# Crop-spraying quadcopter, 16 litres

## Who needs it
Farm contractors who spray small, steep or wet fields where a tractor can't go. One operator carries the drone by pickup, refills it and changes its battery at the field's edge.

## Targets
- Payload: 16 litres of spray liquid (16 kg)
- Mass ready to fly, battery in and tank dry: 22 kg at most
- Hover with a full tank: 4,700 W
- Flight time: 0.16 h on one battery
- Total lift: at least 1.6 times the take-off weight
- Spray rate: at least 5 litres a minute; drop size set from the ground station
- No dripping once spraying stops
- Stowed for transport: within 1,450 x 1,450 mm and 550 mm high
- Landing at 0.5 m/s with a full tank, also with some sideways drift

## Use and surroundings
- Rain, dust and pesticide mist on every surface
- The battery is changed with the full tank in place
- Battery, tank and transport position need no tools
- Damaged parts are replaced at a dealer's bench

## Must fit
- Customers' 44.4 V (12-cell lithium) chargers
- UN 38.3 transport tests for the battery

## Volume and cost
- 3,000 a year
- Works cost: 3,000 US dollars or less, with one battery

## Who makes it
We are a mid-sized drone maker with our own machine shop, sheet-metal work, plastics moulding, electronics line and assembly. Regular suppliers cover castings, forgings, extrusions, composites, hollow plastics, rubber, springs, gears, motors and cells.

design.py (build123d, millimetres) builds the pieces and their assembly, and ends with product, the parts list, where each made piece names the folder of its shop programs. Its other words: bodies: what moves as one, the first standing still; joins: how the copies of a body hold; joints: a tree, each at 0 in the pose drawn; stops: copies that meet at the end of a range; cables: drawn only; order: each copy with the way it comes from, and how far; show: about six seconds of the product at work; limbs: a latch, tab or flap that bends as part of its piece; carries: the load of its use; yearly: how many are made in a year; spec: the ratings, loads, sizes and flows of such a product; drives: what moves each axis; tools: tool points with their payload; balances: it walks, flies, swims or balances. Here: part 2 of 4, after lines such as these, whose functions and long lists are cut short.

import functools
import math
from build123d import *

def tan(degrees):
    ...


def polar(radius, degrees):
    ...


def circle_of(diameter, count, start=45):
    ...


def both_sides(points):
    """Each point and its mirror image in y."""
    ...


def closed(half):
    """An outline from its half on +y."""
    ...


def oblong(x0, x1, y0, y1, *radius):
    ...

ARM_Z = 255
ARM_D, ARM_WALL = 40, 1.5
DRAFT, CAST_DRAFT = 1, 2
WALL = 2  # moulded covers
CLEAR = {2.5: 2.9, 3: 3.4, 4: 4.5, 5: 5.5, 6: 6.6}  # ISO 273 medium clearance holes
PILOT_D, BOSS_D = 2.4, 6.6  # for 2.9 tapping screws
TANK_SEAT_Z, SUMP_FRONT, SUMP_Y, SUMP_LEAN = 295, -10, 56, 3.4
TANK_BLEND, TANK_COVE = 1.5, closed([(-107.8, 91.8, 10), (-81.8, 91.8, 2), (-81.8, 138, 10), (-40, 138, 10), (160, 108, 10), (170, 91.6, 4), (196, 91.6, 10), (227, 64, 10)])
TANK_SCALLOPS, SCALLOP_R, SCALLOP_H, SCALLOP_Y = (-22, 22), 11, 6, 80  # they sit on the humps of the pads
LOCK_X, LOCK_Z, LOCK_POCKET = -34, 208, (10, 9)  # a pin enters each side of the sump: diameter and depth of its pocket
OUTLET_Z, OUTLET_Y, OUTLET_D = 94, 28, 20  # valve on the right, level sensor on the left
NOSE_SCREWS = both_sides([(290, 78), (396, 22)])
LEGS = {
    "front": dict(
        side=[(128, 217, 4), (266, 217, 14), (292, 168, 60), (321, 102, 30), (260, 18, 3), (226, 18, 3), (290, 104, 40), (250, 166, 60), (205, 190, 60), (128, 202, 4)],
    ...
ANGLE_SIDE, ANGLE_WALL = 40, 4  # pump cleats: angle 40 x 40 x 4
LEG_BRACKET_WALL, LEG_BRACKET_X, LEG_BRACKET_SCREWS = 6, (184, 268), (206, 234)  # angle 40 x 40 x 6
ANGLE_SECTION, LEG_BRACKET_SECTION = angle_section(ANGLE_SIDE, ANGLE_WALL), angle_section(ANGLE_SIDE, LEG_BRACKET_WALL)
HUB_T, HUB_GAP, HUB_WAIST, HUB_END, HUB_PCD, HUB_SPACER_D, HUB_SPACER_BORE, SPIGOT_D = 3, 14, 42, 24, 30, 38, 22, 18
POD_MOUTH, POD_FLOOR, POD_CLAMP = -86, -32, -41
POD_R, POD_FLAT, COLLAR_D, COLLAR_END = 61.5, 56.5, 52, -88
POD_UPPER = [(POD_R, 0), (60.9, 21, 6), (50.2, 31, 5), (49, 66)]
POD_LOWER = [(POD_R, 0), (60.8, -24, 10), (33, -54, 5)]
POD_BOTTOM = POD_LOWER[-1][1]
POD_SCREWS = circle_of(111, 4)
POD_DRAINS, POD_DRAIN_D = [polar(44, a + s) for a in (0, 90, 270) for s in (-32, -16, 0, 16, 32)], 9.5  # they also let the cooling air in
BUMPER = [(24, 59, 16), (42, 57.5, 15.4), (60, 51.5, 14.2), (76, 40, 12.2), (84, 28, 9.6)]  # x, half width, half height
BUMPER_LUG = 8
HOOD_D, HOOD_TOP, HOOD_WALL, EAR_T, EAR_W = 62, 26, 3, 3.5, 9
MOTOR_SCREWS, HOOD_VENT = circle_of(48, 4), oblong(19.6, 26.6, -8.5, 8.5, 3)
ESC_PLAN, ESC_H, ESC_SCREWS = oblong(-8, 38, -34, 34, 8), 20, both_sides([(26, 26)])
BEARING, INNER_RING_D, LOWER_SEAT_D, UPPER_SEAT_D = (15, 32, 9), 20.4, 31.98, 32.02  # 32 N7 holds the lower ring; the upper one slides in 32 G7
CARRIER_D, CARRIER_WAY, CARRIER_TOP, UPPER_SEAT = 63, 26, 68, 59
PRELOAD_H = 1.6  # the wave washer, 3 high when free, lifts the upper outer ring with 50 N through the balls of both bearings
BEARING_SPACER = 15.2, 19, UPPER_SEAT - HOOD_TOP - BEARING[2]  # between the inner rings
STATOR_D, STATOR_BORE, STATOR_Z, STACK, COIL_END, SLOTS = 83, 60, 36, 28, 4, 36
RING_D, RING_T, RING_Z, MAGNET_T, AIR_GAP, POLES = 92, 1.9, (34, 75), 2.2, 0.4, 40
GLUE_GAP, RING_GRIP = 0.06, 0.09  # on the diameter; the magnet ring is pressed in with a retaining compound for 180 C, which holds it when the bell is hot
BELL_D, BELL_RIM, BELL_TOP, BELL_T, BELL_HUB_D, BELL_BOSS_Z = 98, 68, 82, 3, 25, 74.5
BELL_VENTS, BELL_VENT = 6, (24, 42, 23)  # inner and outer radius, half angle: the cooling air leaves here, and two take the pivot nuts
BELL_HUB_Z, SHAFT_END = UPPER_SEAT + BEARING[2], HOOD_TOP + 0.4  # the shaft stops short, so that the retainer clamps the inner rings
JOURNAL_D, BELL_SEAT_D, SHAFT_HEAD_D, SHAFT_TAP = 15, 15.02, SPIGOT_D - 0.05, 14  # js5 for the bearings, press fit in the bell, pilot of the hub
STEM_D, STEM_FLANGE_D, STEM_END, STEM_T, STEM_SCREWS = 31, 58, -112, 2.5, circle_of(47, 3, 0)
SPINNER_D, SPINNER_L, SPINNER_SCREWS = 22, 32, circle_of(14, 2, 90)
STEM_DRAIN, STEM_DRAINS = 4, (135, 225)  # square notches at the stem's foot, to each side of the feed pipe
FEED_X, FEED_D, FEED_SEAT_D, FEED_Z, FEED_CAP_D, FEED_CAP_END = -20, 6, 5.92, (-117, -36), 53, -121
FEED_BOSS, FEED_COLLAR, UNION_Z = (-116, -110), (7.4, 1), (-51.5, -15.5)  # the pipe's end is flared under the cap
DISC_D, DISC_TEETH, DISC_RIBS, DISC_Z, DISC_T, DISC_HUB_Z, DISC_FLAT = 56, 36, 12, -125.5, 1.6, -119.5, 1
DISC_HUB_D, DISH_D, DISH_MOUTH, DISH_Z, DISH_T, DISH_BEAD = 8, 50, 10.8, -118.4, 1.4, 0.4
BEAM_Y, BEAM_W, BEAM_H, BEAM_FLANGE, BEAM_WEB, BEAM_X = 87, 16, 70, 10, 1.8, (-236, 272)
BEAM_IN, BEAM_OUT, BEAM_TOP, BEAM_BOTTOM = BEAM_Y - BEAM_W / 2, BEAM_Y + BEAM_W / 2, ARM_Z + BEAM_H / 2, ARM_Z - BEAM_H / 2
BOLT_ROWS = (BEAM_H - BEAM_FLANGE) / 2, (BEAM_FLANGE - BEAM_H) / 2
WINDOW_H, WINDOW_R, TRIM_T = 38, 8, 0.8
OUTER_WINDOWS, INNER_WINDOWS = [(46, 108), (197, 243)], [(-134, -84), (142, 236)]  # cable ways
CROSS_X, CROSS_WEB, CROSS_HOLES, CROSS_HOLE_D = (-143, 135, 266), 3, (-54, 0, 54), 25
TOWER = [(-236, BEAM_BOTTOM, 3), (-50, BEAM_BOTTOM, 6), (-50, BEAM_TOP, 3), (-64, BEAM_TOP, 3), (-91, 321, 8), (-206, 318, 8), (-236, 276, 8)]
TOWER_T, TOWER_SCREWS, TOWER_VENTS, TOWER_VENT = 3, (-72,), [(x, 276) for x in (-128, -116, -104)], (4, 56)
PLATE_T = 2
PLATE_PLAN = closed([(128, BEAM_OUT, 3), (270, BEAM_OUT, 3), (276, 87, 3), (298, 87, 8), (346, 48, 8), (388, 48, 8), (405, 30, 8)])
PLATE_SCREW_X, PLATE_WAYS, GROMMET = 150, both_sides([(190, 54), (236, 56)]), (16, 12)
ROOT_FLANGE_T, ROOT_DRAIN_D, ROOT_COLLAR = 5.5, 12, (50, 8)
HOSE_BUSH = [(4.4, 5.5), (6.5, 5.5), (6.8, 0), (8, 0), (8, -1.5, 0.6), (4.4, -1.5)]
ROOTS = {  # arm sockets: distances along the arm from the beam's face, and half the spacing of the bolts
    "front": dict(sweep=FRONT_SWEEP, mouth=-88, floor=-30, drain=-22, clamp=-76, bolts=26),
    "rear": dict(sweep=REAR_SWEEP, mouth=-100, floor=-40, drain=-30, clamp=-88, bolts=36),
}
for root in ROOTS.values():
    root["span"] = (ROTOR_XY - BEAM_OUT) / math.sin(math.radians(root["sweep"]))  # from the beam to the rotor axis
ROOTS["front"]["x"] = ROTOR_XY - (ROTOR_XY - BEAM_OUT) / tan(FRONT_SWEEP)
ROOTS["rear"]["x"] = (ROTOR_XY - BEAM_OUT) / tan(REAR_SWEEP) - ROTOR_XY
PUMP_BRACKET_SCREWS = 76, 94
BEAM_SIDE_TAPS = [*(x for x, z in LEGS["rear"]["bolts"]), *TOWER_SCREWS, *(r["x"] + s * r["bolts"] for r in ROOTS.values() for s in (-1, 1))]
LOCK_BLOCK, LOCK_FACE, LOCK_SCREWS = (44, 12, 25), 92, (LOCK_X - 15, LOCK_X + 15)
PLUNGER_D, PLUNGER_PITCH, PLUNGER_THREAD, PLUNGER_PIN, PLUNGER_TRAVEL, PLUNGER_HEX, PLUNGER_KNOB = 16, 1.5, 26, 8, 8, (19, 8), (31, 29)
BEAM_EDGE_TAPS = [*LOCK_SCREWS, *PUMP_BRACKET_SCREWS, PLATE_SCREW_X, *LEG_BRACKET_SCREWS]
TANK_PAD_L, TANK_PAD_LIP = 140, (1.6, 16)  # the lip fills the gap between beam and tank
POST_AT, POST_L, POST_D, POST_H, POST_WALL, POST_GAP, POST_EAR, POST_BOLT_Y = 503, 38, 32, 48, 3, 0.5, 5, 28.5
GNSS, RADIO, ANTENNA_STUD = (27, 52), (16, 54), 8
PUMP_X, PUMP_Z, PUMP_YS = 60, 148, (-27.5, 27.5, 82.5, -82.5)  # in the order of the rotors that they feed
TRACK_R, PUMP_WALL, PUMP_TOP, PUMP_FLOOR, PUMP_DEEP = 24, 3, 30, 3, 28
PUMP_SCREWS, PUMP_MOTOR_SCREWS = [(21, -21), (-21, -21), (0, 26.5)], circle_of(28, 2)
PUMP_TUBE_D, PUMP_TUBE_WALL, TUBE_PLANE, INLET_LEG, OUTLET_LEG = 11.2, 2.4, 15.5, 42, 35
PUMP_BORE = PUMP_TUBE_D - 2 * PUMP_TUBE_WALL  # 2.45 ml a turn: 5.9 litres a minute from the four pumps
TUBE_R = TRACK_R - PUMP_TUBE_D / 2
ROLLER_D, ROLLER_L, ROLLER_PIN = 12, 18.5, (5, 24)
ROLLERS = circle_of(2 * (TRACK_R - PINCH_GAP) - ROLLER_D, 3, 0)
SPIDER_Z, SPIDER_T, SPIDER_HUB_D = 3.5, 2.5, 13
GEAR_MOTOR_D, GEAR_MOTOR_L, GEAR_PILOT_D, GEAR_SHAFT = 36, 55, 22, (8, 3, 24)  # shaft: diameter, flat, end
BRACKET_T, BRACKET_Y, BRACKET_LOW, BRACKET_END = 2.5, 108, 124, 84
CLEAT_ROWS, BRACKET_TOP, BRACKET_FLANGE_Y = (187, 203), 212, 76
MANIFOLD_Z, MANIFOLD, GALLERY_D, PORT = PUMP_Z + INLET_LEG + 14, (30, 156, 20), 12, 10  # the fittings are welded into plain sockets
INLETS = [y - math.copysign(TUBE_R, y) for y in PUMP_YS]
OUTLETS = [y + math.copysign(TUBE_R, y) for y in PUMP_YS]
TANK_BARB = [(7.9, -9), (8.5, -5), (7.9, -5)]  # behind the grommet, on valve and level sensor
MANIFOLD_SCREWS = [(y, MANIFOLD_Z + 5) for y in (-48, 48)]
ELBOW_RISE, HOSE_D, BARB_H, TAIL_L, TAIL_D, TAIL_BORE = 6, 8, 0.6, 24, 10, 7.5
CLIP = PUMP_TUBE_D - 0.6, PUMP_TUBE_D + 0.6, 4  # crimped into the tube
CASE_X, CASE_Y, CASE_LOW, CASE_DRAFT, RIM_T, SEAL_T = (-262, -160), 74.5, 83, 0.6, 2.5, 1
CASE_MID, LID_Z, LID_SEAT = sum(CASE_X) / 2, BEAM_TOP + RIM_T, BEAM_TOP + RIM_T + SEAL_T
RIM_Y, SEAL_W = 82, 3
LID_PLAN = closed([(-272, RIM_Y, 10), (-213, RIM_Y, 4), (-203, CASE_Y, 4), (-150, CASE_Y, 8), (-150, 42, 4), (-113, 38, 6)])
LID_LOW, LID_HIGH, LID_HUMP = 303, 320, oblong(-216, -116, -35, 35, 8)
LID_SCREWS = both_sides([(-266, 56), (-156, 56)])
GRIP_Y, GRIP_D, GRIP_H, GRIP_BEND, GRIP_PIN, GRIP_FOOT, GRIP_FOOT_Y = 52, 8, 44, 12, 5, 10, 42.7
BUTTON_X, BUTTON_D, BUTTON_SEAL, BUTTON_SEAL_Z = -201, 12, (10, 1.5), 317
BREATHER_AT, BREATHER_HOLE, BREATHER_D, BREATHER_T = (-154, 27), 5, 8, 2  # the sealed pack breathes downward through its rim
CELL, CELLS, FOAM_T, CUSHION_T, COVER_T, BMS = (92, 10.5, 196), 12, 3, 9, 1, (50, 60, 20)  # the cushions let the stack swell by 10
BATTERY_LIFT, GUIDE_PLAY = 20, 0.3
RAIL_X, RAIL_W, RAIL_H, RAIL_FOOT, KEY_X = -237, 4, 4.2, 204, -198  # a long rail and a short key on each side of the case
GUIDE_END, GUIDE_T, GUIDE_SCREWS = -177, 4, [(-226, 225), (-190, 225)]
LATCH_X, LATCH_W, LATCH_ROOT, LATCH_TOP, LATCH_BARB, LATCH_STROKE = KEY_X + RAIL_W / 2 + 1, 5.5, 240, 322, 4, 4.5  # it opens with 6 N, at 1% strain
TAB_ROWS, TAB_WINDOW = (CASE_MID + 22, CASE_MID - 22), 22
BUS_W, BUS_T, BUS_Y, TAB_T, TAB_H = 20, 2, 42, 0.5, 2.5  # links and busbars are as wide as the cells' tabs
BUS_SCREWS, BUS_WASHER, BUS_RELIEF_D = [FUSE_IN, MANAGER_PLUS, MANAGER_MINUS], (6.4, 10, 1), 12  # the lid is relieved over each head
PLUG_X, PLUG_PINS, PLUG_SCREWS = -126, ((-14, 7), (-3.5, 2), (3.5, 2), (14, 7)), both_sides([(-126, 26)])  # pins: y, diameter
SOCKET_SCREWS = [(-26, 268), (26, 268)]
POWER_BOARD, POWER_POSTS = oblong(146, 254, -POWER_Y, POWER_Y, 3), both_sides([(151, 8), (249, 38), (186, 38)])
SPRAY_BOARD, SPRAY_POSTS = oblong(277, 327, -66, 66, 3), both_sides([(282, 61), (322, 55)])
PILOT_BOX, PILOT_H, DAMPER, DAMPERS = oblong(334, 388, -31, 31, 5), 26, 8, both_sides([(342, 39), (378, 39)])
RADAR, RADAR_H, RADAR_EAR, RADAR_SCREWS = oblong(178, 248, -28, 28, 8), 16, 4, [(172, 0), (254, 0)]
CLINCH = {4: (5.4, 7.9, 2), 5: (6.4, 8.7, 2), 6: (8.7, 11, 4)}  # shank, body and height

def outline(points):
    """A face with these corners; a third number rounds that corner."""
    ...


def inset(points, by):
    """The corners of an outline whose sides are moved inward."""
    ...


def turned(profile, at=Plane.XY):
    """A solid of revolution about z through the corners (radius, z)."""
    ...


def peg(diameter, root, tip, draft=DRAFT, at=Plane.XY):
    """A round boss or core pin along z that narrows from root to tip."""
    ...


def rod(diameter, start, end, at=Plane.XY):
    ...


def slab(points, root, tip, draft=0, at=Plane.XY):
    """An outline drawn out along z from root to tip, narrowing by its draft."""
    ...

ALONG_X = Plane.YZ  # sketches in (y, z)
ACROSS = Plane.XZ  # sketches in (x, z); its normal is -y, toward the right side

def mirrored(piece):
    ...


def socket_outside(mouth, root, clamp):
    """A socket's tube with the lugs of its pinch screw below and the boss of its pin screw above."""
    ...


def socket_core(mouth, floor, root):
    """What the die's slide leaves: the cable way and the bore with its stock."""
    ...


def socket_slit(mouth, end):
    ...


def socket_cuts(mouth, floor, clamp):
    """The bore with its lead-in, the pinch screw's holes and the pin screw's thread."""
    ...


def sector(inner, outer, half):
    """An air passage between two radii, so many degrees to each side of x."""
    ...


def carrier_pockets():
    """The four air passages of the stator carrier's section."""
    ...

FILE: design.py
def make_stator_carrier():
    low, high, way, rim = LOWER_SEAT_D / 2, UPPER_SEAT_D / 2, CARRIER_WAY / 2, (STATOR_BORE - GLUE_GAP) / 2
    roof, floor = HOOD_TOP + BEARING[2], UPPER_SEAT - PRELOAD_H
    with BuildPart() as carrier:
        add(turned([(low + 0.5, HOOD_TOP), (CARRIER_D / 2, HOOD_TOP), (CARRIER_D / 2, STATOR_Z), (rim, STATOR_Z), (rim, CARRIER_TOP - 0.5), (rim - 0.5, CARRIER_TOP),
                    (high + 0.5, CARRIER_TOP), (high, CARRIER_TOP - 0.5), (high, floor), (way, floor), (way, roof), (low, roof), (low, HOOD_TOP + 0.5)]))
        extrude(carrier_pockets(), CARRIER_TOP, mode=Mode.SUBTRACT)
        with Locations(*MOTOR_SCREWS):
            add(rod(CLEAR[5], HOOD_TOP, CARRIER_TOP), mode=Mode.SUBTRACT)
    return carrier.part


def make_stator_core():
    with BuildPart() as core:
        with BuildSketch(Plane.XY.offset(STATOR_Z)):
            Circle(STATOR_BORE / 2 + 3)
            with PolarLocations((STATOR_D + STATOR_BORE) / 4, SLOTS):
                Rectangle((STATOR_D - STATOR_BORE) / 2, 3)
            Circle(STATOR_BORE / 2, mode=Mode.SUBTRACT)
        extrude(amount=STACK)
    return core.part


def make_stator_winding():
    inner, outer, low, high = STATOR_BORE / 2 + 3, STATOR_D / 2 - 1, STATOR_Z - COIL_END, STATOR_Z + STACK + COIL_END
    with BuildPart() as winding:
        add(turned(oblong(inner, outer, low, high, 2)))
        with BuildSketch(Plane.XY.offset(STATOR_Z)):
            with PolarLocations((inner + outer) / 2, SLOTS):
                Rectangle(12, 3)
        extrude(amount=STACK, mode=Mode.SUBTRACT)
    return winding.part


def make_magnet_ring():
    with BuildPart() as ring:
        add(turned(oblong(RING_D / 2 - RING_T, RING_D / 2, *RING_Z)))
        with BuildSketch(Plane.XY.offset(STATOR_Z)):
            with PolarLocations(STATOR_D / 2 + AIR_GAP, POLES):
                Rectangle(MAGNET_T + 0.2, 5.4, align=(Align.MIN, Align.CENTER))
        extrude(amount=STACK)
    return ring.part


def bell_casting(stock=0.0):
    r, hub, bore, seat, under = BELL_D / 2, BELL_HUB_D / 2, BEARING[0] / 2 - 0.5, RING_D / 2 - 0.5, BELL_TOP - BELL_T
    with BuildPart() as vent:
        extrude(Plane.XY.offset(under - 1) * sector(*BELL_VENT), BELL_T + 2, taper=4)
    with BuildPart() as room:
        add(turned([(0, BELL_RIM - 2), (seat + 0.1, BELL_RIM - 2), (seat - 0.3, RING_Z[1] - 0.5), (seat - 1.6, RING_Z[1] - 0.4), (seat - 1.7, under - 2, 1), (BELL_VENT[1] + 0.3, under), (hub + 0.5, under),
                    (hub, BELL_HUB_Z + 2), (INNER_RING_D / 2 - 0.1, BELL_HUB_Z + 1), (INNER_RING_D / 2 - 0.2, BELL_HUB_Z - stock), (bore, BELL_HUB_Z - stock),
                    (bore - 0.6, BELL_TOP + stock), (0, BELL_TOP + stock)]))
        with Locations(*circle_of(HUB_PCD, 4)):
            add(peg(9.6, under, BELL_BOSS_Z, 4), mode=Mode.SUBTRACT)
        with PolarLocations(0, BELL_VENTS, 180 / BELL_VENTS):  # ribs under the spokes, which fan the air out
            add(slab(oblong(hub - 1, r, -1.3, 1.3), under + 0.3, RING_Z[1] + 0.3, 4), mode=Mode.SUBTRACT)
        with PolarLocations(0, BELL_VENTS):
            add(vent.part)
    with BuildPart() as bell:
        add(turned([(0, BELL_RIM - stock), (r, BELL_RIM - stock), (r - 0.3, BELL_TOP - 5.2, 3), (r - 5.5 - stock, BELL_TOP + stock), (0, BELL_TOP + stock)]))
        add(room.part, mode=Mode.SUBTRACT)
    return bell.part


def make_bell():
    bore, seat = BEARING[0] / 2, (RING_D - RING_GRIP) / 2
    with BuildPart() as bell:
        add(bell_casting())
        add(turned([(0, BELL_HUB_Z), (bore, BELL_HUB_Z), (bore, BELL_TOP - 0.6), (bore + 0.6, BELL_TOP), (0, BELL_TOP)]), mode=Mode.SUBTRACT)
        add(turned([(seat - 3, BELL_RIM), (seat + 0.5, BELL_RIM), (seat, BELL_RIM + 0.5), (seat, RING_Z[1]), (seat - 3, RING_Z[1])]), mode=Mode.SUBTRACT)
        with Locations(*circle_of(HUB_PCD, 4)):
            add(rod(4, BELL_BOSS_Z, BELL_TOP), mode=Mode.SUBTRACT)
    return bell.part


def make_bearing_spacer():
    return ring(*BEARING_SPACER)


def make_rotor_shaft():
    r, seat, head, top = JOURNAL_D / 2, BELL_SEAT_D / 2, SHAFT_HEAD_D / 2, BELL_TOP + HUB_T
    with BuildPart() as shaft:
        add(turned([(0, SHAFT_END), (r - 0.5, SHAFT_END), (r, SHAFT_END + 0.5), (r, BELL_HUB_Z), (seat, BELL_HUB_Z), (seat, BELL_TOP), (head, BELL_TOP), (head, top - 0.5), (head - 0.5, top), (0, top)]))
        add([rod(6, SHAFT_END, SHAFT_END + SHAFT_TAP), rod(5, SHAFT_END, SHAFT_END + SHAFT_TAP + 3)], mode=Mode.SUBTRACT)
    return shaft.part


@functools.cache
def pod_shape(side, wall=0):
    """The upper (1) or lower (-1) half of a pod with its flats and its collar; with a wall, its inside."""
    rim = POD_UPPER if side > 0 else POD_LOWER
    profile = inset([(-wall, -side * wall), (POD_R, -side * wall), *rim[1:], (-wall, rim[-1][1])], wall)
    if side > 0:
        profile[-2:] = [(r, rim[-1][1]) for r, z in profile[-2:]]
    with BuildPart() as pod:
        add(turned(profile))
        add(rod(COLLAR_D - 2 * wall, COLLAR_END - 1, -30, ALONG_X))
        add(slab(oblong(COLLAR_END - wall, 70, wall - POD_FLAT, POD_FLAT - wall), 0, side * 70, 1.5), mode=Mode.INTERSECT)
    return pod.part


def bumper_notch():
    return slab(oblong(POD_R - 5, POD_R + 2, -BUMPER_LUG / 2 - 0.6, BUMPER_LUG / 2 + 0.6), 0, BUMPER_LUG + 0.4, 3)


def make_upper_pod_shell():
    with BuildPart() as shell:
        add(pod_shape(1))
        with BuildPart(mode=Mode.SUBTRACT):
            add(pod_shape(1, WALL))
            with PolarLocations(0, 4, 45):
                add(slab(oblong(math.hypot(*POD_SCREWS[0]) - BOSS_D / 2, 66, -BOSS_D / 2, BOSS_D / 2, 3), EAR_T, 34, -0.6), mode=Mode.SUBTRACT)
        with Locations(*POD_SCREWS):
            add(rod(PILOT_D, EAR_T, 20), mode=Mode.SUBTRACT)
        add(bumper_notch(), mode=Mode.SUBTRACT)
    return shell.part


def make_lower_pod_shell():
    with BuildPart() as shell:
        add(pod_shape(-1))
        with BuildPart(mode=Mode.SUBTRACT):
            add(pod_shape(-1, WALL))
            with Locations(*POD_SCREWS):
                add(peg(10, 0, -45, -DRAFT), mode=Mode.SUBTRACT)
            with Locations(*STEM_SCREWS):
                add(peg(BOSS_D, POD_BOTTOM, POD_BOTTOM + 9), mode=Mode.SUBTRACT)
        with Locations(*POD_SCREWS):
            add([peg(6.4, -STEM_T, -45, -DRAFT), rod(CLEAR[3], -STEM_T, 0)], mode=Mode.SUBTRACT)
        for places, d in ((STEM_SCREWS, PILOT_D), ([(0, 0)], SPINNER_D + 2), ([(FEED_X, 0)], FEED_D + 0.6)):
            with Locations(*places):
                add(rod(d, POD_BOTTOM, POD_BOTTOM + 9), mode=Mode.SUBTRACT)
        with Locations(*POD_DRAINS):
            add(peg(POD_DRAIN_D, -50, -30, 3), mode=Mode.SUBTRACT)
    return shell.part


def bumper_shape(wall):
    with BuildPart() as shape:
        for k, (x, y, z) in enumerate(BUMPER):
            with BuildSketch(ALONG_X.offset(x - wall * k / (len(BUMPER) - 1))):
                RectangleRounded(2 * (y - wall), 2 * (z - wall), 7 - wall)
        loft()
    return shape.part


def make_bumper():
    with BuildPart() as bumper:
        add(bumper_shape(0))
        with BuildPart(mode=Mode.SUBTRACT):
            add(bumper_shape(WALL))
            with Locations((0, 0, BUMPER_LUG / 2)):
                add(peg(9.6, POD_R - 2, BUMPER[-1][0], -DRAFT, ALONG_X), mode=Mode.SUBTRACT)
        add([pod_shape(1), pod_shape(-1)], mode=Mode.SUBTRACT)
        with Locations((0, 0, BUMPER_LUG / 2)):
            add([peg(6.4, POD_R + STEM_T, BUMPER[-1][0], -DRAFT, ALONG_X), rod(CLEAR[3], POD_R - 2, POD_R + STEM_T, ALONG_X)], mode=Mode.SUBTRACT)
    return bumper.part


def stem_drains():
    """Rain and spray that fall through the pod leave here, below the atomiser's motor."""
    notch = slab(oblong(SPINNER_D / 2 - 1, STEM_D / 2 + 1, -STEM_DRAIN / 2, STEM_DRAIN / 2), STEM_END, STEM_END + STEM_DRAIN, 5)
    return [Rot(0, 0, angle) * notch for angle in STEM_DRAINS]


def make_atomiser_stem():
    r, under, lean = STEM_D / 2, POD_BOTTOM - STEM_T, (POD_BOTTOM - STEM_END) * tan(DRAFT)
    with BuildPart() as stem:
        add(turned([(3.1, STEM_END), (r - lean, STEM_END), (r, under, 2), (STEM_FLANGE_D / 2 - STEM_T * tan(DRAFT), under), (STEM_FLANGE_D / 2, POD_BOTTOM), (r - WALL, POD_BOTTOM, 1),
                    (r - WALL - lean, STEM_END + STEM_T, 1), (3.1, STEM_END + STEM_T)]))
        for places, d in ((STEM_SCREWS, CLEAR[3]), (SPINNER_SCREWS, CLEAR[2.5]), ([(FEED_X, 0)], FEED_D + 0.3)):
            with Locations(*places):
                add(rod(d, STEM_END, POD_BOTTOM), mode=Mode.SUBTRACT)
        add(stem_drains(), mode=Mode.SUBTRACT)
    return stem.part


def make_feed_cap():
    r, under, dish, hub, low = FEED_CAP_D / 2, STEM_END - STEM_T, DISH_D / 2, DISC_HUB_D / 2, DISH_Z - DISH_T
    with BuildPart() as cap:
        add(turned([(3, STEM_END), (r - 0.6, STEM_END, 2), (r, FEED_CAP_END), (dish + 0.1, FEED_CAP_END), (dish - DISH_BEAD, low - DISH_BEAD), (dish, low), (dish, DISH_Z),
                    (dish - 0.7, DISH_Z), (dish - 0.9, under, 0.8), (hub + 0.2, under), (hub, DISC_HUB_Z + 0.5), (2.3, DISC_HUB_Z + 0.5)]))  # the collar keeps the liquid off the shaft
        with Locations((FEED_X, 0)):
            add([peg(FEED_D + 3.8, STEM_END - 1, z) for z in FEED_BOSS])
            add(rod(FEED_SEAT_D, *FEED_BOSS), mode=Mode.SUBTRACT)
        with Locations(*SPINNER_SCREWS):
            add(rod(CLEAR[2.5], under, STEM_END), mode=Mode.SUBTRACT)
    return cap.part


def make_feed_dish():
    """It snaps into the feed cap and leads the liquid inward, to fall in a ring round the disc's hub."""
    rim, mouth, low = DISH_D / 2, DISH_MOUTH / 2, DISH_Z - DISH_T
    with BuildPart() as dish:
        add(turned([(mouth + 0.1, DISH_Z), (rim, DISH_Z), (rim, low), (mouth + DISH_T, low, 0.5), (mouth + 1, FEED_CAP_END - 1), (mouth, FEED_CAP_END - 1)]))
    return dish.part


def make_feed_pipe():
    with BuildPart() as pipe:
        add([ring(FEED_D - 2, FEED_D, FEED_Z[1] - FEED_Z[0]), ring(FEED_D - 2, *FEED_COLLAR)])
    return pipe.part


def make_hose_union():
    (low, high), stop = UNION_Z, FEED_Z[1]
    return turned([(FEED_D / 2, low), (6, low, 1), (6, stop), (7, stop + 4), (7, high, 1), (HOSE_D / 2, high), (HOSE_D / 2, stop + 4), (2, stop + 4), (2, stop), (FEED_D / 2, stop)])


def make_atomiser_disc():
    step = 360 / DISC_TEETH
    with BuildPart() as disc:
        add(slab([polar(DISC_D / 2 - deep, (k + part) * step) for k in range(DISC_TEETH) for part, deep in ((0, 2), (0.3, 0), (0.5, 0), (0.8, 2))], DISC_Z, DISC_Z + DISC_T))
        add(peg(DISC_HUB_D, DISC_Z, DISC_HUB_Z))
        with PolarLocations(0, DISC_RIBS):
            add(slab(oblong(DISH_MOUTH / 2 + 2, DISC_D / 2 - 3, -0.6, 0.6), DISC_Z + DISC_T, DISC_Z + DISC_T + 1.6, 3))
        with BuildSketch(Plane.XY.offset(DISC_Z)):
            add(d_section(3.06, DISC_FLAT + 0.03))
        extrude(amount=DISC_HUB_Z - DISC_Z, mode=Mode.SUBTRACT)
    return disc.part


def d_section(diameter, flat):
    """A shaft with one flat, at that distance from its axis toward +x."""
    with BuildSketch() as section:
        Circle(diameter / 2)
        with Locations((flat + diameter / 2, 0)):
            Rectangle(diameter, diameter, mode=Mode.SUBTRACT)
    return section.sketch


def make_atomiser_motor():
    face = STEM_END + STEM_T
    with BuildPart() as motor:
        add(turned([(2.05, face - 2), (3, face - 2), (3, face), (SPINNER_D / 2, face), (SPINNER_D / 2, face + SPINNER_L, 2), (0, face + SPINNER_L), (0, face + 20), (2.05, face + 20)]))
        with Locations(*SPINNER_SCREWS):
            add(rod(2.5, face, face + 6), mode=Mode.SUBTRACT)
    return motor.part


def make_atomiser_shaft():
    with BuildPart() as shaft:
        add([rod(4, DISC_HUB_Z, STEM_END + STEM_T + 20), rod(3, DISC_Z - 6, DISC_HUB_Z)])
        add(slab(oblong(DISC_FLAT, 3, -2, 2), DISC_Z - 6, DISC_HUB_Z), mode=Mode.SUBTRACT)
    return shaft.part


def make_speed_controller():
    with BuildPart() as esc:
        add(slab(ESC_PLAN, -ESC_H, 0))
        with Locations((15, 0, -ESC_H)), GridLocations(1, 5, 1, 8):  # cooling fins
            Box(50, 3, 8, mode=Mode.SUBTRACT)
        with Locations(*ESC_SCREWS):
            Hole(CLEAR[3] / 2)
    return esc.part


def beam_section():
    """Outline and hollow, as (y, z)."""
    return oblong(-BEAM_W / 2, BEAM_W / 2, -BEAM_H / 2, BEAM_H / 2, 0.5), oblong(BEAM_WEB - BEAM_W / 2, BEAM_W / 2 - BEAM_WEB, BEAM_FLANGE - BEAM_H / 2, BEAM_H / 2 - BEAM_FLANGE, 2)


def make_side_beam():
    """Drawn as the right beam, outer face to -y; turned over, it is the left one."""
    outer, hollow = beam_section()
    with BuildPart() as beam:
        add(slab(outer, *BEAM_X, at=ALONG_X))
        add(slab(hollow, *BEAM_X, at=ALONG_X), mode=Mode.SUBTRACT)
        for windows, way in ((OUTER_WINDOWS, 1), (INNER_WINDOWS, -1)):
            add([slab(oblong(*ends, -WINDOW_H / 2, WINDOW_H / 2, WINDOW_R), 0, way * BEAM_W, at=ACROSS) for ends in windows], mode=Mode.SUBTRACT)
        with BuildSketch(ACROSS):
            for places, d in ((BEAM_SIDE_TAPS, 5), (CROSS_X, CLEAR[5])):
                with Locations(*[(x, z) for x in places for z in BOLT_ROWS]):
                    Circle(d / 2)
        extrude(amount=BEAM_W, both=True, mode=Mode.SUBTRACT)
        with Locations(*[(x, 0) for x in BEAM_EDGE_TAPS]):
            Cylinder(2.5, BEAM_H, mode=Mode.SUBTRACT)
    return beam.part

def make_edge_trim(window):
    """A rubber U strip round an inner window of the side beam, in the beam's coordinates."""
    edge = oblong(*window, -WINDOW_H / 2, WINDOW_H / 2, WINDOW_R)
    with BuildPart() as trim:
        add(slab(inset(edge, -2), -BEAM_W / 2 - TRIM_T, BEAM_WEB - BEAM_W / 2 + TRIM_T, at=ACROSS))
        add(slab(inset(edge, -3), -BEAM_W / 2, BEAM_WEB - BEAM_W / 2, at=ACROSS), mode=Mode.SUBTRACT)
        add(slab(edge, -BEAM_W / 2, BEAM_WEB - BEAM_W / 2, at=ACROSS))
        add(slab(inset(edge, TRIM_T), -BEAM_W, 0, at=ACROSS), mode=Mode.SUBTRACT)
    return trim.part


def make_window_liner():
    """A rubber L strip in the outer window where a rear arm's leads turn into the beam."""
    edge, inside = oblong(*OUTER_WINDOWS[0], -WINDOW_H / 2, WINDOW_H / 2, WINDOW_R), BEAM_W / 2 - BEAM_WEB
    with BuildPart() as liner:
        add([slab(edge, inside, BEAM_W / 2, at=ACROSS), slab(inset(edge, -2), inside - TRIM_T, inside, at=ACROSS)])
        add(slab(inset(edge, TRIM_T), 0, BEAM_W, at=ACROSS), mode=Mode.SUBTRACT)
    return liner.part


def cross_section():
    """A web with a square bulb on each edge, as (x, z)."""
    bulb, web, top = BEAM_FLANGE / 2, CROSS_WEB / 2, BEAM_H / 2
    return closed([(-web, top - BEAM_FLANGE - 2, 2), (-bulb, top - BEAM_FLANGE + 1, 1), (-bulb, top, 1), (bulb, top, 1), (bulb, top - BEAM_FLANGE + 1, 1), (web, top - BEAM_FLANGE - 2, 2)])


def make_cross_member():
    with BuildPart() as member:
        add(slab(cross_section(), -BEAM_IN, BEAM_IN, at=ACROSS))
        with BuildSketch(ALONG_X):
            with Locations(*[(y, 0) for y in CROSS_HOLES]):
                Circle(CROSS_HOLE_D / 2)
            with Locations(*[(y, z - ARM_Z) for y, z in SOCKET_SCREWS]):
                Circle(CLEAR[4] / 2)
        extrude(amount=CROSS_WEB, both=True, mode=Mode.SUBTRACT)
        with Locations(*[(0, 0, z) for z in BOLT_ROWS]):
            add([rod(d, s * BEAM_IN, s * (BEAM_IN - deep), ACROSS) for s in (1, -1) for d, deep in ((5, 16), (4.2, 19))], mode=Mode.SUBTRACT)
    return member.part


def make_tower_plate():
    with BuildPart() as plate:
        with BuildSketch():
            add(outline(TOWER))
            with Locations(*LEGS["rear"]["bolts"], *[(x, ARM_Z + z) for x in (CROSS_X[0], *TOWER_SCREWS) for z in BOLT_ROWS]):
                Circle(CLEAR[5] / 2, mode=Mode.SUBTRACT)
            with Locations(*TOWER_VENTS):
                RectangleRounded(*TOWER_VENT, 1.5, mode=Mode.SUBTRACT)
        extrude(amount=TOWER_T)
    return plate.part


def make_nose_plate():
    holes = ((both_sides([(x, BEAM_Y) for x in (PLATE_SCREW_X, *LEG_BRACKET_SCREWS)]), CLEAR[5]), (PLATE_WAYS, GROMMET[0]), (NOSE_SCREWS + RADAR_SCREWS, CLINCH[4][0]),
             (POWER_POSTS + SPRAY_POSTS, 4.2), (DAMPERS, CLEAR[3]))  # M3 clinch standoffs
    with BuildPart() as plate:
        with BuildSketch():
            add(outline(PLATE_PLAN))
            for places, d in holes:
                with Locations(*places):
                    Circle(d / 2, mode=Mode.SUBTRACT)
        extrude(amount=PLATE_T)
    return plate.part


def root_face(which):
    """The beam's face in a socket's coordinates: x along the beam, y up or down, z out of the beam."""
    sweep = ROOTS[which]["sweep"]
    return Plane((0, 0, 0), x_dir=(*polar(1, sweep), 0), z_dir=(*polar(1, sweep + 90), 0))


def root_casting(which, stock=False):
    """Before the slide's core is taken out; the flange with or without its machining stock."""
    size, face = ROOTS[which], root_face(which)
    half, lean = size["bolts"] + 9, BEAM_H / 2 * tan(DRAFT)
    with BuildPart() as socket:
        add(socket_outside(size["mouth"], 40, size["clamp"]))
        if which == "rear":  # a collar round its mouth
            add(rod(ROOT_COLLAR[0], size["mouth"], size["mouth"] + ROOT_COLLAR[1], ALONG_X))
        split(bisect_by=face.offset(1))
        with Locations(Rot(0, 0, size["sweep"])):
            for way in (1, -1):
                add(slab(oblong(-half, half, -0.4 - lean, ROOT_FLANGE_T + 0.45), 0, way * BEAM_H / 2, DRAFT))
        if not stock:
            split(bisect_by=face)
        add([socket_slit(size["mouth"], size["drain"]), peg(ROOT_DRAIN_D, -12, -26, -3, Plane((size["drain"], 0, 0)))], mode=Mode.SUBTRACT)
    return socket.part


@functools.cache
def arm_socket(which):
    size = ROOTS[which]
    with BuildPart() as socket:
        add(root_casting(which))
        add(socket_core(size["mouth"], size["floor"], 34), mode=Mode.SUBTRACT)
        add(socket_cuts(size["mouth"], size["floor"], size["clamp"]), mode=Mode.SUBTRACT)
        with Locations(root_face(which)), GridLocations(2 * size["bolts"], 2 * BOLT_ROWS[0], 2, 2):
            add(rod(CLEAR[5], 0, ROOT_FLANGE_T + 1), mode=Mode.SUBTRACT)
    return socket.part


def make_front_right_socket():
    return arm_socket("front")


def make_front_left_socket():
    return mirrored(arm_socket("front"))


def make_rear_left_socket():
    return arm_socket("rear")


def make_rear_right_socket():
    return mirrored(arm_socket("rear"))


def make_hose_bush():
    return turned(HOSE_BUSH)


def make_arm_tube(which):
    """In its pod's coordinates."""
    size = ROOTS[which]
    with BuildPart() as tube:
        add(turned(oblong(ARM_D / 2 - ARM_WALL, ARM_D / 2, -size["span"] - size["floor"], POD_FLOOR), ALONG_X))
        with Locations((POD_CLAMP, 0), (-size["span"] - size["clamp"], 0)):
            add(rod(5.1, 0, ARM_D), mode=Mode.SUBTRACT)
        if which == "rear":
            with Locations((-POST_AT, 0)):
                Cylinder(4, 2 * ARM_D, mode=Mode.SUBTRACT)
    return tube.part


def make_antenna_post():
    """One half of the clamp, with the hollow post that carries an antenna."""
    ear = POST_BOLT_Y + 6
    with BuildPart() as post:
        add(rod(ARM_D + 2 * POST_WALL, -POST_L, POST_L, ALONG_X))
        add(slab(oblong(-POST_L / 2, POST_L / 2, -ear, ear), POST_GAP, POST_H, 3), mode=Mode.INTERSECT)
        add(slab(oblong(-9, 9, -ear, ear, 5), POST_GAP, POST_GAP + POST_EAR, 2))
        add(turned([(0, POST_GAP), (POST_D / 2 + 1, POST_GAP), (POST_D / 2 - 1, POST_H, 1.5), (0, POST_H)]))
        add([peg(POST_D - 3, 0, POST_H - POST_WALL, 2.4), rod(ARM_D, -POST_L, POST_L, ALONG_X), rod(ANTENNA_STUD + 0.4, 0, POST_H)], mode=Mode.SUBTRACT)
        with Locations((0, POST_BOLT_Y), (0, -POST_BOLT_Y)):
            Hole(CLEAR[4] / 2)
    return post.part


def make_antenna(diameter, height):
    with BuildPart() as antenna:
        add(turned([(0, -9), (ANTENNA_STUD / 2, -9), (ANTENNA_STUD / 2, 0), (diameter / 2, 0), (diameter / 2 - 0.6, height, 3), (0, height)]))
    return antenna.part


def make_tank_pad():
    """For the right beam, from the middle of its top face."""
    (lip, drop), half, top = TANK_PAD_LIP, BEAM_W / 2, TANK_SEAT_Z - BEAM_TOP
    with BuildPart() as pad:
        with Locations(*[(x, 0, top + SCALLOP_H - SCALLOP_R) for x in TANK_SCALLOPS]):
            add(rod(2 * SCALLOP_R, SCALLOP_Y + 3 - BEAM_Y, half, ACROSS))
        split(bisect_by=Plane.XY)
        add(slab([(-half, 0), (half, 0), (half, -drop), (half + lip, -drop), (half + lip, top, TANK_BLEND), (-half, top)], -TANK_PAD_L / 2, TANK_PAD_L / 2, at=ALONG_X))
    return pad.part


def make_lock_block():
    """For the right beam: origin on the plunger's axis, in the outer face."""
    (length, width, height), top = LOCK_BLOCK, BEAM_BOTTOM - LOCK_Z
    with BuildPart() as block:
        add(slab(oblong(-length / 2, length / 2, 0, width), top - height, top))
        add(rod(PLUNGER_D, -width, 0, ACROSS), mode=Mode.SUBTRACT)
        with Locations(*[(x - LOCK_X, LOCK_FACE - BEAM_Y, top) for x in LOCK_SCREWS]):
            Hole(CLEAR[5] / 2)
    return block.part


def make_plunger_body():
    r, (flats, high) = PLUNGER_D / 2, PLUNGER_HEX
    with BuildPart() as body:
        add([turned([(0, -PLUNGER_THREAD), (r - 0.9, -PLUNGER_THREAD), (r, 0.9 - PLUNGER_THREAD), (r, 0), (0, 0)]), slab(hexagon(flats), 0, high)])
        Hole(PLUNGER_PIN / 2 + 0.03)
    return body.part


def make_plunger_pin():
    r, tip, low, (knob, high) = PLUNGER_PIN / 2, -PLUNGER_THREAD - PLUNGER_TRAVEL, PLUNGER_HEX[1] + 0.3, PLUNGER_KNOB
    with BuildPart() as pin:
        add(turned([(0, tip), (r - 0.6, tip), (r, tip + 0.6), (r, low), (0.3 * knob, low), (0.3 * knob, low + 0.4 * high, 6), (knob / 2, low + 0.55 * high, 2),
                    (knob / 2, low + high, 9), (0, low + high)]))
    return pin.part


def pump_plan(radius, top):
    return [(-radius, -radius, radius - 0.1), (radius, -radius, radius - 0.1), (radius, top, 2), (-radius, top, 2)]


def tube_slots():
    r = PUMP_TUBE_D / 2
    return [slab([(x - r, TUBE_PLANE - r, r - 0.5), (x + r, TUBE_PLANE - r, r - 0.5), (x + r + 0.4, PUMP_DEEP + 1), (x - r - 0.4, PUMP_DEEP + 1)],
                 -PUMP_TOP - 1, PUMP_WALL + 3 - PUMP_TOP, at=ACROSS) for x in (TUBE_R, -TUBE_R)]


def make_pump_housing():
    with BuildPart() as housing:
        add(slab(pump_plan(TRACK_R + PUMP_WALL, PUMP_TOP), PUMP_DEEP, 0, DRAFT))
        add(slab(pump_plan(TRACK_R - 0.1, PUMP_TOP - PUMP_WALL), PUMP_FLOOR, PUMP_DEEP, -0.6), mode=Mode.SUBTRACT)
        with Locations(*PUMP_SCREWS[:2]):
            add(peg(BOSS_D + 1.4, PUMP_DEEP, 0))
        with Locations(PUMP_SCREWS[2]):
            add(peg(BOSS_D - 0.4, 1, PUMP_DEEP, 0.6))
        add(tube_slots(), mode=Mode.SUBTRACT)
        with Locations(*PUMP_SCREWS):  # the bosses are cored from behind
            add([peg(3.4, 0, 12), peg(PILOT_D + 0.1, PUMP_DEEP, 14, 0.6)], mode=Mode.SUBTRACT)
        add(rod(GEAR_SHAFT[0] + 1, 0, PUMP_FLOOR), mode=Mode.SUBTRACT)
        with Locations(*[(x, y, PUMP_FLOOR) for x, y in PUMP_MOTOR_SCREWS]):
            CounterSinkHole(1.6, 3.36, counter_sink_angle=90)  # ISO 10642 M3: the heads centre the track on the motor
        add(turned(oblong(GEAR_SHAFT[0] / 2 + 0.5, SPIDER_HUB_D / 2, PUMP_FLOOR, SPIDER_Z - 0.2)))  # thrust collar
    return housing.part


def make_pump_cover():
    with BuildPart() as cover:
        with BuildSketch(Plane.XY.offset(PUMP_DEEP)):
            add(outline(pump_plan(TRACK_R + PUMP_WALL, PUMP_TOP)))
            with Locations(*PUMP_SCREWS[:2]):
                Circle(BOSS_D / 2 + 1.2)
            with Locations(*PUMP_SCREWS):
                Circle(CLEAR[3] / 2, mode=Mode.SUBTRACT)
        extrude(amount=PUMP_FLOOR)
        add(turned(oblong(GEAR_SHAFT[0] / 2 + 0.5, SPIDER_HUB_D / 2, 2 * TUBE_PLANE - SPIDER_Z + 0.2, PUMP_DEEP)))  # thrust collar
    return cover.part


def make_roller_carrier():
    """One of two halves that meet hub to hub."""
    with BuildPart() as carrier:
        with BuildSketch() as star:
            with PolarLocations(math.hypot(*ROLLERS[0]) / 2, 3):
                SlotCenterToCenter(math.hypot(*ROLLERS[0]), ROLLER_D - 1.5)
            fillet(star.vertices().filter_by(lambda v: math.hypot(v.X, v.Y) < 8), 10)
        extrude(amount=SPIDER_T)
        add(peg(SPIDER_HUB_D, SPIDER_T, TUBE_PLANE - SPIDER_Z))
        for z, play in ((0, 0.03), (TUBE_PLANE - SPIDER_Z, 0.16)):
            with BuildSketch(Plane.XY.offset(z)):
                add(d_section(GEAR_SHAFT[0] + 2 * play, GEAR_SHAFT[1] + play))
        loft(ruled=True, mode=Mode.SUBTRACT)
        with Locations(*ROLLERS):
            Hole(ROLLER_PIN[0] / 2 - 0.04)
    return carrier.part


def make_pump_roller():
    return ring(ROLLER_PIN[0] + 0.2, ROLLER_D, ROLLER_L)


def make_pump_tube():
    with BuildPart() as tube:
        with BuildLine() as path:
            Line((TUBE_R, INLET_LEG), (TUBE_R, 0))
            ThreePointArc((TUBE_R, 0), (0, -TUBE_R), (-TUBE_R, 0))
            Line((-TUBE_R, 0), (-TUBE_R, OUTLET_LEG))
        with BuildSketch(Plane((TUBE_R, INLET_LEG, 0), z_dir=(0, 1, 0))):
            Circle(PUMP_TUBE_D / 2)
            Circle(PUMP_TUBE_D / 2 - PUMP_TUBE_WALL, mode=Mode.SUBTRACT)
        sweep(path=path.wire())
    return tube.part


def make_pump_motor():
    r, face, bore = GEAR_MOTOR_D / 2, -BRACKET_T, GEAR_SHAFT[0] / 2 + 0.05
    with BuildPart() as motor:
        add(turned([(bore, -0.3), (GEAR_PILOT_D / 2, -0.3), (GEAR_PILOT_D / 2, face), (r, face), (r, face - 24), (r - 0.6, face - 24), (r - 0.6, face - GEAR_MOTOR_L, 2),
                    (0, face - GEAR_MOTOR_L), (0, -12), (bore, -12)]))
        with Locations(*circle_of(2 * math.hypot(*PUMP_MOTOR_SCREWS[0]), 4)):
            add(rod(3, face - 7, face), mode=Mode.SUBTRACT)
    return motor.part


def make_pump_shaft():
    diameter, flat, end = GEAR_SHAFT
    with BuildPart() as shaft:
        add(turned([(0, -12), (diameter / 2, -12), (diameter / 2, end - 0.5), (diameter / 2 - 0.5, end), (0, end)]))
        add(slab(oblong(flat, diameter, -diameter, diameter), SPIDER_Z, end), mode=Mode.SUBTRACT)
    return shaft.part


def bracket_holes():
    """(y, z, diameter) in the pump bracket's web."""
    return [*((y, PUMP_Z, GEAR_PILOT_D + 0.2) for y in PUMP_YS), *((y - u, PUMP_Z + v, CLEAR[3] - 0.2) for y in PUMP_YS for u, v in PUMP_MOTOR_SCREWS),
            *((y, PUMP_Z + OUTLET_LEG + ELBOW_RISE, 14) for y in OUTLETS[:2]), *((y, z, CLEAR[3]) for y, z in MANIFOLD_SCREWS),
            *((s * BEAM_Y, z, CLINCH[5][0]) for s in (1, -1) for z in CLEAT_ROWS)]


def bracket_web():
    """Half the web's outline, (z, y), from its lower edge up."""
    return [(BRACKET_LOW, BRACKET_Y, 10), (PUMP_Z + 26, BRACKET_Y, 10), (PUMP_Z + 46, BEAM_OUT, 10), (BRACKET_TOP, BEAM_OUT, 3), (BRACKET_TOP, BRACKET_FLANGE_Y, 1)]


def make_pump_bracket():
    t, top = BRACKET_T, BEAM_BOTTOM
    with BuildPart() as bracket:
        add(slab([(PUMP_X, BRACKET_LOW), (PUMP_X, top, 2 * t), (BRACKET_END, top), (BRACKET_END, top - t), (PUMP_X + t, top - t, t), (PUMP_X + t, BRACKET_LOW)], -BRACKET_Y, BRACKET_Y, at=ACROSS))
        add(slab([(y, z, *r) for z, y, *r in closed([*bracket_web(), (top, BRACKET_FLANGE_Y)])], PUMP_X, BRACKET_END, at=ALONG_X), mode=Mode.INTERSECT)
        with BuildSketch(ALONG_X.offset(PUMP_X)):
            for y, z, d in bracket_holes():
                with Locations((y, z)):
                    Circle(d / 2)
        extrude(amount=t, mode=Mode.SUBTRACT)
    return bracket.part


def make_pump_cleat():
    """Origin in the middle of its heel: the flange along x lies under the beam, and the pump bracket is screwed to the other, which hangs down."""
    with BuildPart() as cleat:
        add(slab([(x, -y) for x, y in ANGLE_SECTION], -BEAM_W / 2, BEAM_W / 2))
        with Locations(*[(x - PUMP_X - BRACKET_T, 0) for x in PUMP_BRACKET_SCREWS]):
            add(rod(CLEAR[5], -ANGLE_WALL, 0, ACROSS), mode=Mode.SUBTRACT)
        with Locations(*[(0, BEAM_BOTTOM - z) for z in CLEAT_ROWS]):
            add(rod(CLEAR[5], 0, ANGLE_WALL, ALONG_X), mode=Mode.SUBTRACT)
    return cleat.part


def make_manifold():
    """Origin in the middle of its gallery."""
    width, length, height = MANIFOLD
    with BuildPart() as block:
        add(slab(oblong(TUBE_PLANE - width, TUBE_PLANE, -length / 2, length / 2), -height / 2, height / 2))
        add(rod(GALLERY_D, -length / 2, length / 2, ACROSS), mode=Mode.SUBTRACT)
        ports = [Plane((0, y, -height / 2)) for y in INLETS] + [Plane((TUBE_PLANE - width, -OUTLET_Y, 0), z_dir=(1, 0, 0))]
        add([rod(PORT, 0, abs(port.origin.X + port.origin.Z), port) for port in ports], mode=Mode.SUBTRACT)
        with Locations(*[(0, y, z - MANIFOLD_Z) for y, z in MANIFOLD_SCREWS]):
            add(rod(PILOT_D, TUBE_PLANE - 8, TUBE_PLANE, ALONG_X), mode=Mode.SUBTRACT)
    return block.part


def barb(bore, start, end, at=Plane.XY):
    """A hose tail for that bore."""
    r, way = bore / 2, math.copysign(1, end - start)
    return turned([(0, start), (r, start), (r, end - 5 * way), (r + BARB_H, end - 5 * way), (r - 0.3, end), (0, end)], at)


def make_inlet_barb():
    with BuildPart() as fitting:
        add([rod(PORT, 0, 4), rod(15, -4, 0), barb(PUMP_BORE, -4, -15)])
        Hole(2.3)
    return fitting.part


def make_port_plug():
    with BuildPart() as plug:
        add([rod(GALLERY_D, -6, 0), rod(16, 0, 3)])
    return plug.part


def make_hose_clip():
    with BuildPart() as clip:
        add([ring(*CLIP), slab(oblong(-CLIP[1] / 2 - 2, -CLIP[0] / 2 - 0.3, -1.5, 1.5), 0, CLIP[2])])
    return clip.part


def make_outlet_reducer():
    with BuildPart() as fitting:
        add([barb(PUMP_BORE, 0, -11), rod(12, 0, 2), barb(6, 2, 12)])
        Hole(2)
    return fitting.part


def make_outlet_elbow():
    out = Plane((0, 0, ELBOW_RISE), z_dir=(1, 0, 0))
    with BuildPart() as fitting:
        add([barb(PUMP_BORE, 0, -11), rod(12, 0, ELBOW_RISE + 4), barb(6, 0, 22, out)])
        add([rod(4.6, -11, ELBOW_RISE + 2.5), rod(4, 0, 22, out)], mode=Mode.SUBTRACT)
    return fitting.part


def make_suction_elbow():
    """Its spigot points to +x, its tail to the right."""
    tail = Plane((-10, 0, 0), z_dir=(0, -1, 0))
    with BuildPart() as fitting:
        add([rod(PORT, 0, 8, ALONG_X), rod(14, -17, 0, ALONG_X), barb(TAIL_D, 0, TAIL_L, tail)])
        add([rod(TAIL_BORE + 0.3, -14.5, 8, ALONG_X), rod(TAIL_BORE, 0, TAIL_L, tail)], mode=Mode.SUBTRACT)
    return fitting.part


def make_tank_valve():
    """The tank's half of the quick coupling, with shut-off and strainer; origin on the sump's wall."""
    with BuildPart() as valve:
        add(turned([(5, -34), (7.9, -34, 1), *TANK_BARB, (7.9, 2), (12, 2), (12, 16, 1.5), (7, 16), (7, 4), (5, 4)], ALONG_X))
    return valve.part


def make_hose_coupling():
    """Its tail points to the right, so that it passes under the pumps when it is pulled."""
    reach = PUMP_X - MANIFOLD[0] - 10 - SUMP_FRONT
    tail = Plane((reach, 0, 0), z_dir=(0, -1, 0))
    with BuildPart() as coupling:
        add([rod(14, 4, 16, ALONG_X), rod(18, 16, reach + 8, ALONG_X), barb(TAIL_D, 0, TAIL_L, tail)])
        add([rod(10, 4, reach + 5, ALONG_X), rod(TAIL_BORE, 0, TAIL_L, tail)], mode=Mode.SUBTRACT)
    return coupling.part


def make_level_sensor():
    with BuildPart() as sensor:
        add(turned([(0, -14), (7.9, -14, 1), *TANK_BARB, (7.9, 2), (11, 2), (11, 14, 2), (0, 14)], ALONG_X))
    return sensor.part


def make_battery_case():
    with BuildPart() as case:
        add(slab(oblong(*CASE_X, -CASE_Y, CASE_Y, 6), BEAM_TOP, CASE_LOW, CASE_DRAFT))
        for x, foot in ((RAIL_X, RAIL_FOOT), (KEY_X, BEAM_TOP - BATTERY_LIFT)):
            add(slab(oblong(x - RAIL_W / 2, x + RAIL_W / 2, -CASE_Y - RAIL_H, CASE_Y + RAIL_H), BEAM_TOP, foot, CASE_DRAFT))
        for x, out in zip(CASE_X, (-1, 1)):  # ribs down the back and the front
            add([slab([(x - 4 * out, y - 7), (x - 4 * out, y + 7), (x + out, y + 4), (x + out, y - 4)], BEAM_TOP, CASE_LOW + 14, CASE_DRAFT) for y in range(-36, 37, 18)])
        add([slab(plan, BEAM_TOP, LID_Z) for plan in (LID_PLAN, oblong(RAIL_X, KEY_X + RAIL_W / 2, -RIM_Y, RIM_Y))])  # the latch hooks over the rim's shoulder
        add(slab(inset(oblong(*CASE_X, -CASE_Y, CASE_Y, 6), WALL), LID_Z, CASE_LOW + WALL, CASE_DRAFT), mode=Mode.SUBTRACT)
        with Locations(*LID_SCREWS):
            add(rod(CLEAR[3], BEAM_TOP, LID_Z), mode=Mode.SUBTRACT)
        with Locations(BREATHER_AT):
            add(rod(BREATHER_HOLE, BEAM_TOP, LID_Z), mode=Mode.SUBTRACT)
        extrude(Plane.XY.offset(BEAM_TOP) * plug_holes(), RIM_T, mode=Mode.SUBTRACT)
    return case.part


def make_battery_breather():
    """Its head holds the membrane and lies under the rim; its barb springs out above."""
    head, shank = BREATHER_D / 2, BREATHER_HOLE / 2 + 0.15
    with BuildPart() as vent:
        add(turned([(0, -BREATHER_T), (head, -BREATHER_T, 0.6), (head, 0), (shank, 0), (shank, RIM_T), (shank + 0.5, RIM_T), (shank - 0.5, RIM_T + 2), (0, RIM_T + 2)]))
        add(rod(3, 0.4 - BREATHER_T, RIM_T + 2), mode=Mode.SUBTRACT)
    return vent.part


def plug_holes():
    with BuildSketch() as holes:
        with Locations(*PLUG_SCREWS):
            Circle(CLEAR[3] / 2)
        for y, d in PLUG_PINS:
            with Locations((PLUG_X, y)):
                Circle(d / 2 + 0.5)
    return holes.sketch


def make_battery_gasket():
    """It seals the lid and the plug. Drawn at its free thickness: they squeeze it by a third."""
    with BuildPart() as seal:
        with BuildSketch():
            add(outline(LID_PLAN))
            add(outline(inset(closed([*LID_PLAN[:5], (PLUG_X - 6, 40, 6)]), SEAL_W)), mode=Mode.SUBTRACT)
            add(plug_holes(), mode=Mode.SUBTRACT)
        extrude(amount=1.5 * SEAL_T)
    return seal.part


def make_battery_lid():
    with BuildPart() as lid:
        add([slab(LID_PLAN, LID_SEAT, LID_LOW, 2), slab(LID_HUMP, LID_LOW, LID_HIGH, 8)])
        with BuildPart(mode=Mode.SUBTRACT):
            add([slab(inset(LID_PLAN, WALL), LID_SEAT, LID_LOW - 3, 2), slab(inset(LID_HUMP, WALL - 0.4), LID_LOW - 3, LID_HIGH - WALL, 8)])
            with Locations(*LID_SCREWS):
                add(slab(oblong(-5, 5, -3, 3, 1), LID_SEAT, LID_LOW, -DRAFT), mode=Mode.SUBTRACT)
            with Locations((BUTTON_X, 0)):
                add(peg(BUTTON_D + 2 * WALL, LID_HIGH, LID_HIGH - 6), mode=Mode.SUBTRACT)
        with Locations(*LID_SCREWS):  # their collars set the gasket's squeeze
            add(rod(5.6, LID_Z, LID_SEAT))
            add(rod(PILOT_D, LID_Z, LID_LOW - WALL), mode=Mode.SUBTRACT)
        with Locations(*both_sides([(CASE_MID, GRIP_FOOT_Y)])):
            add(rod(CLEAR[4], LID_Z, LID_LOW), mode=Mode.SUBTRACT)
        with Locations(*BUS_SCREWS):
            add(peg(BUS_RELIEF_D, LID_LOW - 3, LID_LOW - WALL, 45), mode=Mode.SUBTRACT)
        with Locations((BUTTON_X, 0)):
            add([rod(BUTTON_D + 0.4, LID_LOW, LID_HIGH), peg(BUTTON_D + 2, LID_HIGH - 6, LID_HIGH - 4, 30)], mode=Mode.SUBTRACT)
    return lid.part


def make_battery_handle():
    """It folds back onto the lid, and stands over the battery's weight when it is raised; origin on its pivot."""
    with BuildPart() as handle:
        with BuildLine(ALONG_X) as path:
            FilletPolyline((-GRIP_Y, -GRIP_D / 2), (-GRIP_Y, GRIP_H), (GRIP_Y, GRIP_H), (GRIP_Y, -GRIP_D / 2), radius=GRIP_BEND)
        with BuildSketch(Plane((0, -GRIP_Y, -GRIP_D / 2))):
            Circle(GRIP_D / 2)
        sweep(path=path.wire())
        add([rod(GRIP_PIN, s * GRIP_Y, s * (GRIP_FOOT_Y - GRIP_FOOT / 2), ACROSS) for s in (1, -1)])
    return handle.part


def make_handle_foot():
    with BuildPart() as foot:
        add(slab([(-7, 0), (7, 0), (6, GRIP_FOOT + 6, 5), (-6, GRIP_FOOT + 6, 5)], -GRIP_FOOT / 2, GRIP_FOOT / 2, at=ACROSS))
        add(rod(4, 0, 6.5), mode=Mode.SUBTRACT)
        with Locations((0, 0, GRIP_FOOT)):
            add(rod(GRIP_PIN + 0.1, -GRIP_FOOT, GRIP_FOOT, ACROSS), mode=Mode.SUBTRACT)
    return foot.part


def guide_outline(latch):
    """The battery's rail slides against the rear edge and drops in front of the hook; its key drops ahead of the shoulder."""
    floor, hook = RAIL_FOOT - 2, RAIL_FOOT + BATTERY_LIFT - 1
    top, foot = (RAIL_W / 2 + GUIDE_PLAY - (BEAM_TOP - z) * tan(CASE_DRAFT) for z in (BEAM_TOP, floor))
    shoulder, front, stop, barb = KEY_X - top, LATCH_X + LATCH_W, LATCH_X + LATCH_W + LATCH_STROKE, LID_Z + GUIDE_PLAY
    finger = [(LATCH_X, LATCH_ROOT, 2), (LATCH_X, barb), (LATCH_X - LATCH_BARB, barb), (LATCH_X - LATCH_BARB, barb + 2), (LATCH_X, barb + 16), (LATCH_X, LATCH_TOP, 2),
              (front, LATCH_TOP, 2), (front, LATCH_ROOT, 2), (stop, LATCH_ROOT, 2), (stop, BEAM_TOP - 1), (GUIDE_END, BEAM_TOP - 1, 3)]
    return outline([(GUIDE_END, BEAM_BOTTOM - 4, 4), (shoulder, BEAM_BOTTOM - 4, 8), (RAIL_X + 10, floor - 10, 8), (RAIL_X - 11, floor - 10, 6), (RAIL_X - 11, hook, 4),
                    (RAIL_X - top - 2, hook), (RAIL_X - foot - 0.2, hook - 4), (RAIL_X - foot, floor, 1), (RAIL_X + foot, floor, 1), (RAIL_X + top, BEAM_TOP, 4),
                    (shoulder, BEAM_TOP, 3), (shoulder, LATCH_ROOT, 2), *(finger if latch else [(GUIDE_END, LATCH_ROOT, 4)])])


def battery_guide(side):
    """On the beam's inner face. Only the right one (-1) has a latch, so that one hand is free for the handle."""
    with BuildPart() as guide:
        extrude(ACROSS.offset(-side * (BEAM_IN - GUIDE_T / 2)) * guide_outline(side < 0), GUIDE_T / 2, both=True)
        with Locations(*[Plane((x, side * (BEAM_IN - GUIDE_T), z), z_dir=(0, -side, 0)) for x, z in GUIDE_SCREWS]):
            CounterSinkHole(CLEAR[5] / 2, 5.6, counter_sink_angle=90)  # ISO 10642 M5
    return guide.part


def make_right_battery_guide():
    return battery_guide(-1)


def make_left_battery_guide():
    return battery_guide(1)


def make_cell():
    """It comes with copper ends on both tabs, and polyimide tape over its top. Every second cell is turned round, so that plus lies beside minus."""
    with BuildPart() as cell:
        add(slab(oblong(-CELL[0] / 2, CELL[0] / 2, -CELL[1] / 2, CELL[1] / 2, 2), 0, CELL[2]))
        with Locations(*[(x - CASE_MID, 0, CELL[2] + TAB_H / 2) for x in TAB_ROWS]):
            Box(BUS_W, TAB_T, TAB_H)
    return cell.part


def make_cell_link():
    """It lies between the tabs of two neighbouring cells, flush with their ends."""
    with BuildPart() as link:
        with BuildSketch():
            Rectangle(BUS_W, CELL[1] - TAB_T)
        extrude(amount=BUS_T)
    return link.part


def busbar_plan(reach, end):
    """The leg runs along y to its end; the nut lies that far along x."""
    half = BUS_W / 2
    arm = [(reach + half, half, 2), (half, half, 1)] if reach else []
    with BuildSketch() as plan:
        add(outline([(-half, end), (-half, -half, 2), (reach + half, -half, 2), *arm, (half, end)]))
        with Locations((reach, 0)):
            Circle(CLINCH[6][0] / 2, mode=Mode.SUBTRACT)
    return plan.sketch


def busbar(reach):
    """It stands on its nut; its leg goes down through the cell cover and lies against the end cell's tab."""
    t, heel = BUS_T, BUS_HEEL
    with BuildPart() as bar:
        add(slab([(-BUS_W, 0), (heel - t, 0, t), (heel - t, -BUS_LEG), (heel, -BUS_LEG), (heel, t, 2 * t), (-BUS_W, t)], -BUS_W, reach + BUS_W, at=ALONG_X))
        extrude(busbar_plan(reach, heel), BUS_LEG, both=True, mode=Mode.INTERSECT)
    return bar.part


def make_plus_busbar():
    return busbar(0)

def make_minus_busbar():
    return busbar(BUS_REACH)


def make_cell_pad():
    with BuildPart() as pad:
        with BuildSketch():
            RectangleRounded(CELL[0], CELLS * CELL[1] + 10, 4)
            with Locations(*[(x - CASE_MID, -CELLS * CELL[1] / 2) for x in TAB_ROWS]):
                RectangleRounded(TAB_WINDOW, 2 * CELLS * CELL[1], 3, mode=Mode.SUBTRACT)  # open at one end: it slides in along the rows of tabs
        extrude(amount=FOAM_T)
    return pad.part


def make_cell_cushion():
    with BuildPart() as cushion:
        add(slab(oblong(2 - CELL[0] / 2, CELL[0] / 2 - 2, 2, CELL[2] - 2, 4), 0, CUSHION_T))
    return cushion.part


def make_cell_cover():
    """It insulates the links. It slides in under the two busbars, whose legs stand in its slots."""
    with BuildPart() as cover:
        with BuildSketch():
            RectangleRounded(CELL[0], CELLS * CELL[1] + 10, 4)
            with Locations(*both_sides([(TAB_ROWS[1] - CASE_MID - TAB_WINDOW / 2, (CELLS - 1) * CELL[1] / 2)])):
                RectangleRounded(2 * TAB_WINDOW, 6, 2, mode=Mode.SUBTRACT)
        extrude(amount=COVER_T)
    return cover.part
